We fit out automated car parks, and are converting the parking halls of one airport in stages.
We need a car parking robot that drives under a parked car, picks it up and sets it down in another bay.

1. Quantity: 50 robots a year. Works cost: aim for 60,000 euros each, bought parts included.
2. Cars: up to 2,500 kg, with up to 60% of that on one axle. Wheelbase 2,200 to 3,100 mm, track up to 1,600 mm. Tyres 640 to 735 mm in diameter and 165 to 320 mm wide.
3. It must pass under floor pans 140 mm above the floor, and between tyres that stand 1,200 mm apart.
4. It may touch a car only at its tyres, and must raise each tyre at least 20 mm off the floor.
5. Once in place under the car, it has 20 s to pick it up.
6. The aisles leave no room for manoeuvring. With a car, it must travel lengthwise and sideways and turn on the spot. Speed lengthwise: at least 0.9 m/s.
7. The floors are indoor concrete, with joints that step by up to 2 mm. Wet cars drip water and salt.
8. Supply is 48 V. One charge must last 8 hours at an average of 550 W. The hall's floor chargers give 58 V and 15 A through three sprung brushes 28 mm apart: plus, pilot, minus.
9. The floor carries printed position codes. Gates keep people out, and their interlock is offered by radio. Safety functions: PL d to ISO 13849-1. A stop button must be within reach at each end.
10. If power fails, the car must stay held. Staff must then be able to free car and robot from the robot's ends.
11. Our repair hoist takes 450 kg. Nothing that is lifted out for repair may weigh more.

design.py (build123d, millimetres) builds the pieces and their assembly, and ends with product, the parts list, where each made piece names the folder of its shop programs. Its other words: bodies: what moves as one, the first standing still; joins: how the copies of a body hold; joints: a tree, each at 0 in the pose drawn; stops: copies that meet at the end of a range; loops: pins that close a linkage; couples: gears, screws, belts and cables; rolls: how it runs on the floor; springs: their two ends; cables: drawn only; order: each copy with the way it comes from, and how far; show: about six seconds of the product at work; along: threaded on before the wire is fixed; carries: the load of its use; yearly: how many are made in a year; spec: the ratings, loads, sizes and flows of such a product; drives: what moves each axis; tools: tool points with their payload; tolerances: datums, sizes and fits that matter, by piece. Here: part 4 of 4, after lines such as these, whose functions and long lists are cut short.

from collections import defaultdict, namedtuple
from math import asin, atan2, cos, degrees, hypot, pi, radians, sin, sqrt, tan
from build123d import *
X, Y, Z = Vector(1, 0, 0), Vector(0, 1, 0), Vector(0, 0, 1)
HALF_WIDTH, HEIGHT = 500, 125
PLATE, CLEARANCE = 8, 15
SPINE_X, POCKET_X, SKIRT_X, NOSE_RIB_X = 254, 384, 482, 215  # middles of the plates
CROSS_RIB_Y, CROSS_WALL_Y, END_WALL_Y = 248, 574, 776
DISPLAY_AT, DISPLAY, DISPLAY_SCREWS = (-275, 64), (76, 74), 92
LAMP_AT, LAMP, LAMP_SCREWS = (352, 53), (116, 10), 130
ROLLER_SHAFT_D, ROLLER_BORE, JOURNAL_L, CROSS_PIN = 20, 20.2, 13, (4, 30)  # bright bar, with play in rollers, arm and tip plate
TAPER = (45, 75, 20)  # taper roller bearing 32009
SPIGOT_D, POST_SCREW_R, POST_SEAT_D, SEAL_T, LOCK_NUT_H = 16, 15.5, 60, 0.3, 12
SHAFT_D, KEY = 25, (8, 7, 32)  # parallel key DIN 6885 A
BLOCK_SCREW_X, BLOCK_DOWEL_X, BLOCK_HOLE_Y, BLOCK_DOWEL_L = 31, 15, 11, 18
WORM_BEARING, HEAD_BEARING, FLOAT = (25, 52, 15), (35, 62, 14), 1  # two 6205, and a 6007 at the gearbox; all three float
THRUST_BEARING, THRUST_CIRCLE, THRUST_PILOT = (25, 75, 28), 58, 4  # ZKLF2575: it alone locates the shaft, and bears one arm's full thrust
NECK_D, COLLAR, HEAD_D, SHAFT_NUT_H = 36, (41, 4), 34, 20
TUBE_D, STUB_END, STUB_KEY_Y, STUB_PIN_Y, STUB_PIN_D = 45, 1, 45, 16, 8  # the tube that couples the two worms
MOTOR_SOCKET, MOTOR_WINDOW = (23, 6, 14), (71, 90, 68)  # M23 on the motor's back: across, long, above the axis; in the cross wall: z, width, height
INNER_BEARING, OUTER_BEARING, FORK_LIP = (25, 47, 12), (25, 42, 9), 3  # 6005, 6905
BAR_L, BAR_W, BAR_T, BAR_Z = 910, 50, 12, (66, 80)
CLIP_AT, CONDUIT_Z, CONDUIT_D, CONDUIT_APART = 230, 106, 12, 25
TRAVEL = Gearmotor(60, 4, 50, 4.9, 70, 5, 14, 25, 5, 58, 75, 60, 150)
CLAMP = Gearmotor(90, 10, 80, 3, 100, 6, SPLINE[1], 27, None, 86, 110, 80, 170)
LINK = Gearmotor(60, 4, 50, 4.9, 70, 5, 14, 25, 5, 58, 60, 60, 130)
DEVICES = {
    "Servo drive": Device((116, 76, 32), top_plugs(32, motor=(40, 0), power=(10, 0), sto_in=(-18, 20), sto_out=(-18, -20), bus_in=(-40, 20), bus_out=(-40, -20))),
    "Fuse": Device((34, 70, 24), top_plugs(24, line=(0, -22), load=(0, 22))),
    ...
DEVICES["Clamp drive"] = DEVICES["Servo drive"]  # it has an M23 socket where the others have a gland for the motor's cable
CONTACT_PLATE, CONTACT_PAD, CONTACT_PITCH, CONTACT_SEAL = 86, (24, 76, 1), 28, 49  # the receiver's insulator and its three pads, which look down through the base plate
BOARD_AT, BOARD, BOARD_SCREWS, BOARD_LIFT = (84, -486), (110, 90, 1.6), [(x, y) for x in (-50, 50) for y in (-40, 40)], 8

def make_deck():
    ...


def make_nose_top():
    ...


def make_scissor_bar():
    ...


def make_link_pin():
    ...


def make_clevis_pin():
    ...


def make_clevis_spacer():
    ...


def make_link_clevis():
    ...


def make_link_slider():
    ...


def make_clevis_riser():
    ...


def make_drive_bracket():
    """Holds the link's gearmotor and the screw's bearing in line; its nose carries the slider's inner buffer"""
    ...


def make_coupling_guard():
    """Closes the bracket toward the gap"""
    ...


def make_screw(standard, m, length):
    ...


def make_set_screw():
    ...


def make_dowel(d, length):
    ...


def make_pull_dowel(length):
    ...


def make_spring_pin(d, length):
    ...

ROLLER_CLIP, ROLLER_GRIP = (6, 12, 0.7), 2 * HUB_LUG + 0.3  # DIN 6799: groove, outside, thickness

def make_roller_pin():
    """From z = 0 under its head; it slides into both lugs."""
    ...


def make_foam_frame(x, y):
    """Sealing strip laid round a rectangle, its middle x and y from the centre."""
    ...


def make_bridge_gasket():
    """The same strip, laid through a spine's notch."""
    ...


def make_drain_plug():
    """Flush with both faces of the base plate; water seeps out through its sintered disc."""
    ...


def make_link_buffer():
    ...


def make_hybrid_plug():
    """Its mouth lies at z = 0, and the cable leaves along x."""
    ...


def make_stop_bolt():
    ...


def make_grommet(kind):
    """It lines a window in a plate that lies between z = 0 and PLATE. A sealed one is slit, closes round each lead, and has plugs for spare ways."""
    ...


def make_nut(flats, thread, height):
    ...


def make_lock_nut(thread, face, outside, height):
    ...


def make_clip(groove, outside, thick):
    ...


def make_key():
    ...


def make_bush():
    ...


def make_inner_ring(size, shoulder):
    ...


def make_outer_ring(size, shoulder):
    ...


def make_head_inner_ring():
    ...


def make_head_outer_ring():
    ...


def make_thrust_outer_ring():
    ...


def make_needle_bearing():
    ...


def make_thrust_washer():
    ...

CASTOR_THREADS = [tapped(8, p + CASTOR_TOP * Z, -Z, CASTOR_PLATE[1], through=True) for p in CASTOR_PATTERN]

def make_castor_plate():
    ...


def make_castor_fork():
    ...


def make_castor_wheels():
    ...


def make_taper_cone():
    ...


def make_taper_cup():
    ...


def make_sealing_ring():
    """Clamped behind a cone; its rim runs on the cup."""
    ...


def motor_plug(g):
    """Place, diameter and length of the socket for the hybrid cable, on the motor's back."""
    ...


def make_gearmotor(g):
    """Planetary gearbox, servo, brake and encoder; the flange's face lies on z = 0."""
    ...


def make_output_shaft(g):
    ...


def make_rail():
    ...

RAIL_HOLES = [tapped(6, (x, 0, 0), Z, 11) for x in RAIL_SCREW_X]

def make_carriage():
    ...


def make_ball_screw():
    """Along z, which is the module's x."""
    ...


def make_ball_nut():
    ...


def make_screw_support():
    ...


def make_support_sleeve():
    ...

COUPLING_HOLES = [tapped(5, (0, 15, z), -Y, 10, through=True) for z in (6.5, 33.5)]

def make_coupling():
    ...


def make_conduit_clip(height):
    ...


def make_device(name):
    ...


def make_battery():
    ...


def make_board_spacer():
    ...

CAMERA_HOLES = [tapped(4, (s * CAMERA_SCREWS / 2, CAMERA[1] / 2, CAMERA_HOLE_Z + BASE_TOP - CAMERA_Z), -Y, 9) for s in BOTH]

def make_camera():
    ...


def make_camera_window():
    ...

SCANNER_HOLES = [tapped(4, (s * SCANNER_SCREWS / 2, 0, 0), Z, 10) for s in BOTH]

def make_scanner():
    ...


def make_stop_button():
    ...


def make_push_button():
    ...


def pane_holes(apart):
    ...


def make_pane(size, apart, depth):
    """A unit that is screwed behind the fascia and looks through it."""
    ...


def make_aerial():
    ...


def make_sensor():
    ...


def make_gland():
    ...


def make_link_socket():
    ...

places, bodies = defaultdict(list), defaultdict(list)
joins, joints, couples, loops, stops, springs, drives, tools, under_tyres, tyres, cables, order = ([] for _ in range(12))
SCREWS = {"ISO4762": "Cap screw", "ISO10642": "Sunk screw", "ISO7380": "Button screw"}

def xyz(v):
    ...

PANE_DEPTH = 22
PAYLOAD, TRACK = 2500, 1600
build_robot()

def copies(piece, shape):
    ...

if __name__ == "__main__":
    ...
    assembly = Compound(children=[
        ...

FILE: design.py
        *copies("Nose top", make_nose_top()),  # Nose top
        *copies("Clevis riser", make_clevis_riser()),  # Clevis riser
        *copies("Link clevis", make_link_clevis()),  # Link clevis
        *copies("Link slider", make_link_slider()),  # Link slider
        *copies("Drive bracket", make_drive_bracket()),  # Drive bracket
        *copies("Coupling guard", make_coupling_guard()),  # Coupling guard
        *copies("Scissor bar", make_scissor_bar()),  # Scissor bar
        *copies("Link pin", make_link_pin()),  # Link pin
        *copies("Clevis spacer", make_clevis_spacer()),  # Clevis spacer
        *copies("Clevis pin", make_clevis_pin()),  # Clevis pin
        *copies("Deck", make_deck()),  # Deck
        *copies("Small grommet", make_grommet("Small grommet")),  # Small grommet
        *copies("Eye grommet", make_grommet("Eye grommet")),  # Eye grommet
        *copies("Large grommet", make_grommet("Large grommet")),  # Large grommet
        *copies("Cable gland", make_gland()),  # Cable gland
        *copies("Motor seal", make_grommet("Motor seal")),  # Motor seal
        *copies("Cable transit", make_grommet("Cable transit")),  # Cable transit
        *copies("Deck gasket", make_foam_frame(SPINE_X, CROSS_WALL_Y)),  # Deck gasket
        *copies("Bridge gasket", make_bridge_gasket()),  # Bridge gasket
        *copies("Receiver gasket", make_foam_frame(CONTACT_SEAL, CONTACT_SEAL)),  # Receiver gasket
        *copies("Drain plug", make_drain_plug()),  # Drain plug
        *copies("Roller pin", make_roller_pin()),  # Roller pin
        *copies("Roller clip", make_clip(*ROLLER_CLIP)),  # Roller clip
        *copies("Needle bearing", make_needle_bearing()),  # Needle bearing
        *copies("Thrust washer", make_thrust_washer()),  # Thrust washer
        *copies("Wheel bearing inner ring", make_inner_ring(INNER_BEARING, 32)),  # Wheel bearing inner ring
        *copies("Wheel bearing outer ring", make_outer_ring(INNER_BEARING, 32)),  # Wheel bearing outer ring
        *copies("Key", make_key()),  # Key
        *copies("Flanged bush", make_bush()),  # Flanged bush
        *copies("Floating bearing inner ring", make_inner_ring(OUTER_BEARING, 30.5)),  # Floating bearing inner ring
        *copies("Floating bearing outer ring", make_outer_ring(OUTER_BEARING, 30.5)),  # Floating bearing outer ring
        *copies("Travel gearmotor", make_gearmotor(TRAVEL)),  # Travel gearmotor
        *copies("Travel gearmotor shaft", make_output_shaft(TRAVEL)),  # Travel gearmotor shaft
        *copies("Clip", make_clip(12, 23, 1.3)),  # Clip
        *copies("Castor plate", make_castor_plate()),  # Castor plate
        *copies("Castor fork", make_castor_fork()),  # Castor fork
        *copies("Castor wheels", make_castor_wheels()),  # Castor wheels
        *copies("Stop bolt", make_stop_bolt()),  # Stop bolt
        *copies("Stop nut", make_nut(16, 10, 5)),  # Stop nut
        *copies("Sealing ring", make_sealing_ring()),  # Sealing ring
        *copies("Pivot bearing cone", make_taper_cone()),  # Pivot bearing cone
        *copies("Pivot bearing cup", make_taper_cup()),  # Pivot bearing cup
        *copies("Lock nut", make_lock_nut(TAPER[0], 56, 65, LOCK_NUT_H)),  # Lock nut
        *copies("Sector dowel", make_dowel(10, 40)),  # Sector dowel
        *copies("Spring pin", make_spring_pin(*CROSS_PIN)),  # Spring pin
        *copies("Tube pin", make_spring_pin(STUB_PIN_D, TUBE_D)),  # Tube pin
        *copies("Worm bearing inner ring", make_inner_ring(WORM_BEARING, 33.6)),  # Worm bearing inner ring
        *copies("Worm bearing outer ring", make_outer_ring(WORM_BEARING, 33.6)),  # Worm bearing outer ring
        *copies("Head bearing inner ring", make_head_inner_ring()),  # Head bearing inner ring
        *copies("Head bearing outer ring", make_head_outer_ring()),  # Head bearing outer ring
        *copies("Thrust bearing inner ring", make_inner_ring(THRUST_BEARING, 40.4)),  # Thrust bearing inner ring
        *copies("Thrust bearing outer ring", make_thrust_outer_ring()),  # Thrust bearing outer ring
        *copies("Shaft nut", make_lock_nut(SHAFT_D, 39, 45, SHAFT_NUT_H)),  # Shaft nut
        *copies("Clamp gearmotor", make_gearmotor(CLAMP)),  # Clamp gearmotor
        *copies("Clamp gearmotor shaft", make_output_shaft(CLAMP)),  # Clamp gearmotor shaft
        *copies("Hybrid plug", make_hybrid_plug()),  # Hybrid plug
        *copies("Block dowel", make_pull_dowel(BLOCK_DOWEL_L)),  # Block dowel
        *copies("Riser dowel", make_pull_dowel(50)),  # Riser dowel
        *copies("Fold sensor", make_sensor()),  # Fold sensor
        *copies("Sensor nut", make_nut(18, 12, 6)),  # Sensor nut
        *copies("Tyre sensor", make_sensor()),  # Tyre sensor
        *copies("Servo drive", make_device("Servo drive")),  # Servo drive
        *copies("Clamp drive", make_device("Clamp drive")),  # Clamp drive
        *copies("Fuse", make_device("Fuse")),  # Fuse
        *copies("Contactor", make_device("Contactor")),  # Contactor
        *copies("Distribution block", make_device("Distribution block")),  # Distribution block
        *copies("Converter", make_device("Converter")),  # Converter
        *copies("Charge receiver", make_device("Charge receiver")),  # Charge receiver
        *copies("Safety relay", make_device("Safety relay")),  # Safety relay
        *copies("Gyro", make_device("Gyro")),  # Gyro
        *copies("Radio", make_device("Radio")),  # Radio
        *copies("Controller", make_device("Controller")),  # Controller
        *copies("Board spacer", make_board_spacer()),  # Board spacer
        *copies("Code camera", make_camera()),  # Code camera
        *copies("Camera window", make_camera_window()),  # Camera window
        *copies("Scanner", make_scanner()),  # Scanner
        *copies("Battery", make_battery()),  # Battery
        *copies("Stop button", make_stop_button()),  # Stop button
        *copies("Panel nut", make_nut(27, 22, 4)),  # Panel nut
        *copies("Key switch", make_push_button()),  # Key switch
        *copies("Push button", make_push_button()),  # Push button
        *copies("Service socket", make_push_button()),  # Service socket
        *copies("Display", make_pane(DISPLAY, DISPLAY_SCREWS, PANE_DEPTH)),  # Display
        *copies("Signal lamp", make_pane(LAMP, LAMP_SCREWS, PANE_DEPTH)),  # Signal lamp
        *copies("Aerial", make_aerial()),  # Aerial
        *copies("Aerial nut", make_nut(16, 10, 5)),  # Aerial nut
        *copies("Rail", make_rail()),  # Rail
        *copies("Carriage", make_carriage()),  # Carriage
        *copies("Ball screw", make_ball_screw()),  # Ball screw
        *copies("Ball nut", make_ball_nut()),  # Ball nut
        *copies("Screw support", make_screw_support()),  # Screw support
        *copies("Screw support sleeve", make_support_sleeve()),  # Screw support sleeve
        *copies("Coupling", make_coupling()),  # Coupling
        *copies("Link gearmotor", make_gearmotor(LINK)),  # Link gearmotor
        *copies("Link gearmotor shaft", make_output_shaft(LINK)),  # Link gearmotor shaft
        *copies("Link buffer", make_link_buffer()),  # Link buffer
        *copies("Link encoder", make_device("Link encoder")),  # Link encoder
        *copies("Set screw with thread lock", make_set_screw()),  # Set screw with thread lock
        *copies("Link socket", make_link_socket()),  # Link socket
        *copies("High conduit clip", make_conduit_clip(CONDUIT_Z - BAR_Z[0] - BAR_T)),  # High conduit clip
        *copies("Low conduit clip", make_conduit_clip(CONDUIT_Z - BAR_Z[1] - BAR_T)),  # Low conduit clip
        *copies("Button screw M4x10", make_screw("ISO7380", 4, 10)),  # Button screw M4x10
        *copies("Cap screw M3x6", make_screw("ISO4762", 3, 6)),  # Cap screw M3x6
        *copies("Cap screw M4x8", make_screw("ISO4762", 4, 8)),  # Cap screw M4x8
        *copies("Cap screw M4x12", make_screw("ISO4762", 4, 12)),  # Cap screw M4x12
        *copies("Cap screw M4x25", make_screw("ISO4762", 4, 25)),  # Cap screw M4x25
        *copies("Cap screw M6x16", make_screw("ISO4762", 6, 16)),  # Cap screw M6x16
        *copies("Cap screw with thread lock M10x45", make_screw("ISO4762", 10, 45)),  # Cap screw with thread lock M10x45
        *copies("Cap screw with thread lock M4x10", make_screw("ISO4762", 4, 10)),  # Cap screw with thread lock M4x10
        *copies("Cap screw with thread lock M5x16", make_screw("ISO4762", 5, 16)),  # Cap screw with thread lock M5x16
        *copies("Cap screw with thread lock M6x20", make_screw("ISO4762", 6, 20)),  # Cap screw with thread lock M6x20
        *copies("Cap screw with thread lock M6x40", make_screw("ISO4762", 6, 40)),  # Cap screw with thread lock M6x40
        *copies("Cap screw with thread lock M8x20", make_screw("ISO4762", 8, 20)),  # Cap screw with thread lock M8x20
        *copies("Cap screw with thread lock M8x90", make_screw("ISO4762", 8, 90)),  # Cap screw with thread lock M8x90
        *copies("Sunk screw M4x10", make_screw("ISO10642", 4, 10)),  # Sunk screw M4x10
        *copies("Sunk screw M4x16", make_screw("ISO10642", 4, 16)),  # Sunk screw M4x16
        *copies("Sunk screw with thread lock M5x45", make_screw("ISO10642", 5, 45)),  # Sunk screw with thread lock M5x45
        *copies("Sunk screw with thread lock M6x16", make_screw("ISO10642", 6, 16)),  # Sunk screw with thread lock M6x16
        *copies("Sunk screw with thread lock M6x20", make_screw("ISO10642", 6, 20)),  # Sunk screw with thread lock M6x20
        *copies("Sunk screw with thread lock M8x20", make_screw("ISO10642", 8, 20)),  # Sunk screw with thread lock M8x20
        *copies("Sunk screw with thread lock M8x25", make_screw("ISO10642", 8, 25)),  # Sunk screw with thread lock M8x25
    ])

GREY, ORANGE, BLACK = "#4b4c50 paint", "#e8901c paint", "#26262a paint"
S355, TEMPERED, C45, DC01 = "structural steel S355", "alloy steel 42CrMo4", "steel C45", "steel DC01"
TRAVEL_NAME = "planetary gearmotor 19 N m 187 rpm, 16:1, servo 48 V 400 W, absolute encoder, brake 24 N m at the output"
CLAMP_NAME = "planetary gearmotor 180 N m 47 rpm, 64:1, splined shaft, servo 48 V 1000 W, absolute encoder, brake 200 N m at the output"
LINK_NAME = "planetary gearmotor 3 N m 600 rpm, 5:1, servo 48 V 200 W, absolute encoder, brake 7.5 N m at the output"
DRIVE_NAME = "servo drive 48 V 30 A, 60 A peak, CANopen, two-channel STO, brake output and release input"
CASTOR_NAME = "heavy-duty swivel castor, four independent wheels 80 x 17, polyurethane on steel, sealed ball bearings, 800 kg"
FOAM_NAME = "self-adhesive closed-cell EPDM foam strip 8 x 6"
THRUST_NAME = "double-row angular contact thrust bearing ZKLF2575-2RS 25x75x28"
RAIL_NAME = "profile rail guide HGR20T size 20, long carriage HGW20HC"


def made(material, finish, *names, **more):
    return {name: {"folder": name.lower().replace(" ", "_"), "material": material, "finish": finish, **more} for name in names}


def bought(name, grams, finish="steel", **more):
    return {"bought": name, "grams": grams, "finish": finish, **more}


def thread(male, d, pitch, start, end):
    return {"male": male, "d": d, "pitch": pitch, "from": [0, 0, start], "to": [0, 0, end]}


def threads_of(holes):
    return [{"male": False, "d": h.tap, "pitch": h.pitch, "from": xyz(h.at), "to": xyz(h.at + h.along * h.thread)} for h in holes if h.tap]


def socket_thread(at, way):
    return [{"male": True, "d": MOTOR_SOCKET[0], "pitch": 1, "from": xyz(at), "to": xyz(at + way * MOTOR_SOCKET[1])}]


BUTTON_THREAD = thread(True, 22, 1, 0, -16)
CLAMPS = [d["joint"] for d in drives if d["joint"].endswith("clamp")]

product = {
    "name": "Tyre-clamping car parking robot",
    "yearly": 50,
    "pieces": {
        **made(S355, GREY, "Base plate", "Spine", "Cross rib", "Cross wall", "Centre rib", "End wall", "Clamp rib", "Skirt", "Nose rib", "Pocket wall", "Hinge lug",
               "Rear side wall", "Front side wall", "Castor wall", "Castor seat", "Corner castor wall", "Corner castor seat", "Clamp bridge"),
        **made("aluminium 5052-H32", GREY, "Deck"),
        **made(DC01, ORANGE, "Nose fascia", "Nose sill", "Nose panel", "Nose top"),
        **made(TEMPERED, "blackened steel", "Arm carrier right", "Arm carrier left", "Pivot post", "Wheel shaft"),
        **made(TEMPERED, "zinc steel", "Low roller shaft", "High roller shaft"),
        **made(S355, "blackened steel", "Tip plate", "Bearing block", "Motor block", "Thrust block", "Thrust tube",
               "Link clevis", "Link slider", "Clevis riser"),
        **made(S355, BLACK, "Scissor bar"),
        **made("acetal (POM)", "#d6d6cc plastic", "Arm roller", "End roller"),
        **made("PA6", "grey plastic", "Worm cover"),
        **made("phosphor bronze", "bronze", "Worm sector right", "Worm sector left"),
        **made(C45, "blackened steel", "Roller core"),
        **made("case-hardening steel 16MnCr5", "steel", "Worm right", "Worm left"),
        **made("aluminium 6061-T6", "anodised aluminium", "Mecanum hub right", "Mecanum hub left", "Wheel carrier"),
        **made("aluminium 6061-T6", "aluminium", "Drive bracket"),
        **made("aluminium 5052-H32", "aluminium", "Camera bracket", "Coupling guard"),
        **made("TPU", "#d8d2c0 plastic", "Roller tread"),  # polyether, 55 Shore D: 1.03 kN squashes it by 0.6, 8 % of its thickness
        **made(C45, "zinc steel", "Shaft washer", "End washer", "Wheel ring", "Hinge pin", "Link pin", "Clevis pin", "Spring post", "Clevis spacer"),
        **made("spring steel", "blackened steel", "Wheel spring"),
        **made("FR4", "green plastic", "IO board"),
        "Roller pin": bought("headed hinge pin 8 f6 x 64 with clip groove, hardened and ground stainless, 58 HRC", 26),
        "Roller clip": {"bought": "DIN6799 6"},
        "Needle bearing": bought("drawn cup needle bearing HK0812-2RS 8x12x12, sealed and greased", 3),
        "Thrust washer": bought("thrust washer 8x18x1, PTFE lined", 1.5, "bronze", material="phosphor bronze"),
        "Castor plate": bought(CASTOR_NAME, 600, "zinc steel", threads=threads_of(CASTOR_THREADS)),
        "Castor fork": bought(CASTOR_NAME, 450, "zinc steel"),
        "Castor wheels": bought(CASTOR_NAME, 1500, "#b8481c plastic"),
        "Sector dowel": {"bought": "ISO2338 10x40"},
        "Block dowel": bought("pull dowel ISO 8735 8x18", 6),
        "Riser dowel": bought("pull dowel ISO 8735 8x50", 19),
        "Spring pin": bought("spring pin ISO 8752 4x30", 2, "blackened steel"),
        "Tube pin": bought("spring pin ISO 8752 8x45", 11, "blackened steel"),
        "Stop bolt": {"bought": "ISO4017 M10x20"},
        "Stop nut": {"bought": "ISO4035 M10"},
        "Sealing ring": bought("steel sealing ring for bearing 32009", 7, "zinc steel"),
        "Large grommet": bought("oblong grommet 120 x 40 for 8 plate", 12, "black rubber", material="rubber"),
        "Small grommet": bought("oblong grommet 44 x 34 for 8 plate", 5, "black rubber", material="rubber"),
        "Eye grommet": bought("grommet 20 for 8 plate", 2, "black rubber", material="rubber"),
        "Cable gland": bought("cable gland M12x1.5, IP68, cable 3 to 6.5", 12, "nickel", threads=[thread(True, 12, 1.5, 0, -PLATE)]),
        "Deck gasket": bought(f"{FOAM_NAME}, 3320 long", 24, "black rubber", material="foam"),
        "Bridge gasket": bought(f"{FOAM_NAME}, 525 long", 4, "black rubber", material="foam"),
        "Receiver gasket": bought(f"{FOAM_NAME}, 395 long", 3, "black rubber", material="foam"),
        "Drain plug": bought("flush drain and breather plug M10x1 with thread lock and sintered disc", 4, "brass", threads=[thread(True, 10, 1, 0, PLATE)]),
        "Link buffer": bought("polyurethane buffer strip 8 x 10 x 60, 92 Shore A", 6, "black rubber", material="TPU"),
        "Link encoder": bought("absolute draw-wire encoder, 500 range, CANopen, IP67, 24 V 1 W", 250, "black plastic"),
        "Hybrid plug": bought("keyed angled hybrid plug M23, 30 A, 60 A peak, IP67, cable 16", 140, "nickel", threads=[thread(False, MOTOR_SOCKET[0], 1, 0, MOTOR_SOCKET[1])]),
        "Motor seal": bought("slit sealing cable transit 76 x 24 for 8 plate, six ways with plugs, cables to 16", 22, "black rubber", material="rubber"),
        "Cable transit": bought("slit sealing cable transit 100 x 22 for 8 plate, eight ways with plugs", 25, "black rubber", material="rubber"),
        "Camera window": bought("glass disc 49 x 3", 14, "clear", material="glass"),
        "Clip": {"bought": "DIN6799 12"},
        "Sensor nut": {"bought": "ISO4035 M12x1"},
        "Aerial nut": {"bought": "ISO4035 M10x0.75"},
        "Key": bought("parallel key DIN 6885 A 8x7x32", 13),
        "Flanged bush": bought("flanged dry bush 16x18x12, PTFE lined", 7, "bronze", material="phosphor bronze"),
        "Lock nut": bought("self-locking bearing nut KMK9 M45x1.5, 12 high", 120, threads=[thread(False, 45, 1.5, 0, LOCK_NUT_H)]),
        "Shaft nut": bought("precision lock nut ZM25 M25x1.5, with locking pins", 160, threads=[thread(False, SHAFT_D, 1.5, 0, SHAFT_NUT_H)]),
        "Thrust bearing inner ring": bought(THRUST_NAME, 170),
        "Thrust bearing outer ring": bought(THRUST_NAME, 560),
        "Wheel bearing inner ring": {"bought": "BEARING 6005"},
        "Wheel bearing outer ring": {"bought": "BEARING 6005"},
        "Floating bearing inner ring": bought("ball bearing 6905-2RS 25x42x9", 14),
        "Floating bearing outer ring": bought("ball bearing 6905-2RS 25x42x9", 28),
        "Worm bearing inner ring": {"bought": "BEARING 6205"},
        "Worm bearing outer ring": {"bought": "BEARING 6205"},
        "Head bearing inner ring": bought("ball bearing 6007-2RS 35x62x14", 55),
        "Head bearing outer ring": bought("ball bearing 6007-2RS 35x62x14", 100),
        "Pivot bearing cone": bought("taper roller bearing 32009 45x75x20", 220),
        "Pivot bearing cup": bought("taper roller bearing 32009 45x75x20", 120),
        "Travel gearmotor": bought(TRAVEL_NAME, 2700, "black paint"),
        "Travel gearmotor shaft": bought(TRAVEL_NAME, 65),
        "Clamp gearmotor": bought(CLAMP_NAME, 7200, "black paint", threads=socket_thread(motor_plug(CLAMP)[0], -Z)),
        "Clamp gearmotor shaft": bought(CLAMP_NAME, 150),
        "Link gearmotor": bought(LINK_NAME, 2100, "black paint"),
        "Link gearmotor shaft": bought(LINK_NAME, 65),
        "Rail": bought(RAIL_NAME, 1000, threads=threads_of(RAIL_HOLES)),
        "Carriage": bought(RAIL_NAME, 520),
        "Ball screw": bought("ball screw SFU1605 16 x 5 with nut", 720, threads=[thread(True, 12, 1, -10, 0)]),
        "Ball nut": bought("ball screw SFU1605 16 x 5 with nut", 190),
        "Screw support": bought("screw support FK12, paired angular contact bearings and lock nut", 200, "blackened steel"),
        "Screw support sleeve": bought("screw support FK12, paired angular contact bearings and lock nut", 60, threads=[thread(False, 12, 1, -25, -17)]),
        "Coupling": bought("slip coupling 38 x 40, bores 10 and 14 with keyway, set to 4.5 N m", 120, "aluminium", threads=threads_of(COUPLING_HOLES)),
        "Set screw with thread lock": {"bought": "ISO4026 M5x8"},
        "Low conduit clip": bought("twin conduit clamp 12, low", 15, "black plastic", material="PA6"),
        "High conduit clip": bought("twin conduit clamp 12, high", 25, "black plastic", material="PA6"),
        "Link socket": bought("keyed bulkhead connector M16, 8 poles 60 V 4 A", 30, "nickel", threads=[thread(True, 16, 1.5, 0, -14)]),
        "Battery": bought("lithium battery 48 V 52 Ah 150 A, with protection (BMS), thermistors, key input, fused outlets and two handles", 18000, "blue paint"),
        "Servo drive": bought(DRIVE_NAME, 420, "black paint"),
        "Clamp drive": bought(f"{DRIVE_NAME}, M23 motor socket", 440, "black paint", threads=socket_thread(*DEVICES["Clamp drive"].plugs["motor"])),
        "Fuse": bought("fuse 58 V 125 A in holder", 90, "black plastic"),
        "Contactor": bought("DC contactor 48 V 150 A with precharge and mirror contact, coil 24 V 3 W", 300, "white plastic"),
        "Distribution block": bought("two-pole distribution block 48 V 150 A, 7 fused outlets of 40 A, rescue inlet with diode", 380, "grey plastic"),
        "Converter": bought("DC/DC converter 48 V to 24 V 150 W, two inlets", 380, "aluminium"),
        "Safety relay": bought("programmable two-channel safety relay 24 V 4 W, PL e, with OSSD inputs, safe Ethernet, STO outputs and contactor feedback", 260, "yellow plastic"),
        "Controller": bought("AGV controller 24 V 12 W, CANopen, Ethernet, RS485", 550, "dark grey paint"),
        "Gyro": bought("inertial unit (gyro) 24 V 1 W", 70, "red paint"),
        "Radio": bought("Wi-Fi client 24 V 3 W, two Ethernet ports, outside aerial", 160, "grey paint"),
        "Charge receiver": bought("charging contact plate 58 V 30 A, potted, two poles and pilot, with isolating relay", 700, "black plastic"),
        "Code camera": bought("floor code camera with ring light 24 V 4 W", 170, "black paint", threads=threads_of(CAMERA_HOLES)),
        "Scanner": bought("safety laser scanner 24 V 4 W, PL d, two OSSD outputs, switched fields", 300, "black plastic", threads=threads_of(SCANNER_HOLES)),
        "Fold sensor": bought("inductive sensor M12 24 V, range 4", 25, "nickel", threads=[thread(True, 12, 1, 0, -35)]),
        "Tyre sensor": bought("photoelectric sensor M12 24 V", 25, "nickel", threads=[thread(True, 12, 1, 0, -35)]),
        "Stop button": bought("emergency stop button 22, mushroom 60, 2 NC 24 V 3 A", 90, "#8c1410 plastic", threads=[BUTTON_THREAD]),
        "Key switch": bought("key switch 22, 24 V 3 A", 50, "#8a5a14 plastic", threads=[BUTTON_THREAD]),
        "Push button": bought("lit push button 22, 2 NO 24 V 3 A", 35, "#a03c14 plastic", threads=[BUTTON_THREAD]),
        "Service socket": bought("capped panel socket 22, two poles 48 V 30 A and eight signal poles", 45, "#a03c14 plastic", threads=[BUTTON_THREAD]),
        "Panel nut": bought("panel nut M22x1", 7, "nickel", threads=[thread(False, 22, 1, 0, 4)]),
        "Display": bought("status display 24 V 2 W", 150, "#4f6278 plastic", threads=threads_of(pane_holes(DISPLAY_SCREWS))),
        "Signal lamp": bought("LED signal bar 24 V 2 W", 50, "#2b1410 plastic", threads=threads_of(pane_holes(LAMP_SCREWS))),
        "Aerial": bought("Wi-Fi swivel aerial, bulkhead M10", 25, "black plastic", threads=[thread(True, 10, 0.75, 0, -14)]),
        "Board spacer": bought("hexagon spacer M3x8, male and female", 2, "brass", threads=[thread(True, 3, 0.5, 0, -5), thread(False, 3, 0.5, BOARD_LIFT, 2)]),
        **{name: {"bought": f"{standard} {name.split()[-1]}"} for standard, kind in SCREWS.items() for name in places if name.startswith(kind)},
    },
    "bodies": dict(bodies),
    "joins": joins,
    "joints": joints,
    "stops": stops,
    "loops": loops,
    "couples": couples,
    "springs": springs,
    "drives": drives,
    "tools": tools,
    "rolls": {"along": [0, 1, 0], "wheels": tyres},  # it also runs sideways and turns on the spot
    # Supply, in each module
    # 48 V, 125 A: battery > fuse > contactor > distribution block > a two-core lead (4 mm2) to each servo drive. At most 100 A, when four wheels start.
    # The key switch turns the battery's outlets on and off. 48 V, 4 A: the battery's fused outlet > converter.
    # 58 V, 15 A: the floor station's sprung brushes > charge receiver > battery. Its pads are dead until the station's pilot closes its relay.
    # 24 V, 6 A: converter > controller, which feeds safety relay, I/O board, scanner, camera, gyro, radio and display through their data leads.
    # Four travel motors (11 A, 25 A peak), two clamp motors (25 A, 40 A peak) and, in front, the link motor (6 A): a drive each, and one hybrid cable (12, 16 and 10 across) for phases, brake and encoder.
    # CANopen runs from the controller through all drives and, at the rear, on to the link encoder, which it also feeds. Fold and tyre sensors, the push button, the relay's status and the signal lamp go to the I/O board, which is on RS485.
    # Stop button and the scanner's OSSD pair > safety relay > two paths: the STO lead through all drives, and the contactor, whose mirror contact reports back. The brakes close.
    # The scanners don't see the flanks. The car park's gate interlock > radio > safety relay, which allows travel in any direction, turning, link and clamps only while the gates are shut.
    # The push button's second contact resets the relay. One conduit joins the two relays, the other the two controllers.
    # Rescue, 48 V, 30 A: service socket > distribution block > drives and converter, past battery, fuse and contactor. Its handset reaches the relay, and from there
    # the controller, to open the clamps, whatever the gates report, while its key is held down; its release switch opens the wheel brakes by a pair in the STO lead, so that the robot can be towed.
    # Leads that run together are bundled, and tied down beside each plug; the ties aren't drawn
    "cables": cables,
    "order": order,
    "tolerances": {"together": [["Base plate", "Clamp bridge"], ["Thrust tube", "Worm right"], ["Thrust tube", "Worm left"]]},
    "show": [{"move": {"wheelbase": 110}, "seconds": 1.5}, {"move": {"roll": 600}, "seconds": 1.5}, {"move": {name: 90 for name in CLAMPS}, "seconds": 2}, {"move": {"roll": 0}, "seconds": 1.5}],
    "carries": [{"on": under_tyres, "newtons": PAYLOAD * 9.81}],
    "spec": {"size": [2 * HALF_WIDTH, None, HEIGHT], "grams": 650000,
             "volts": 48, "watts": 550, "run_hours": 8},
}
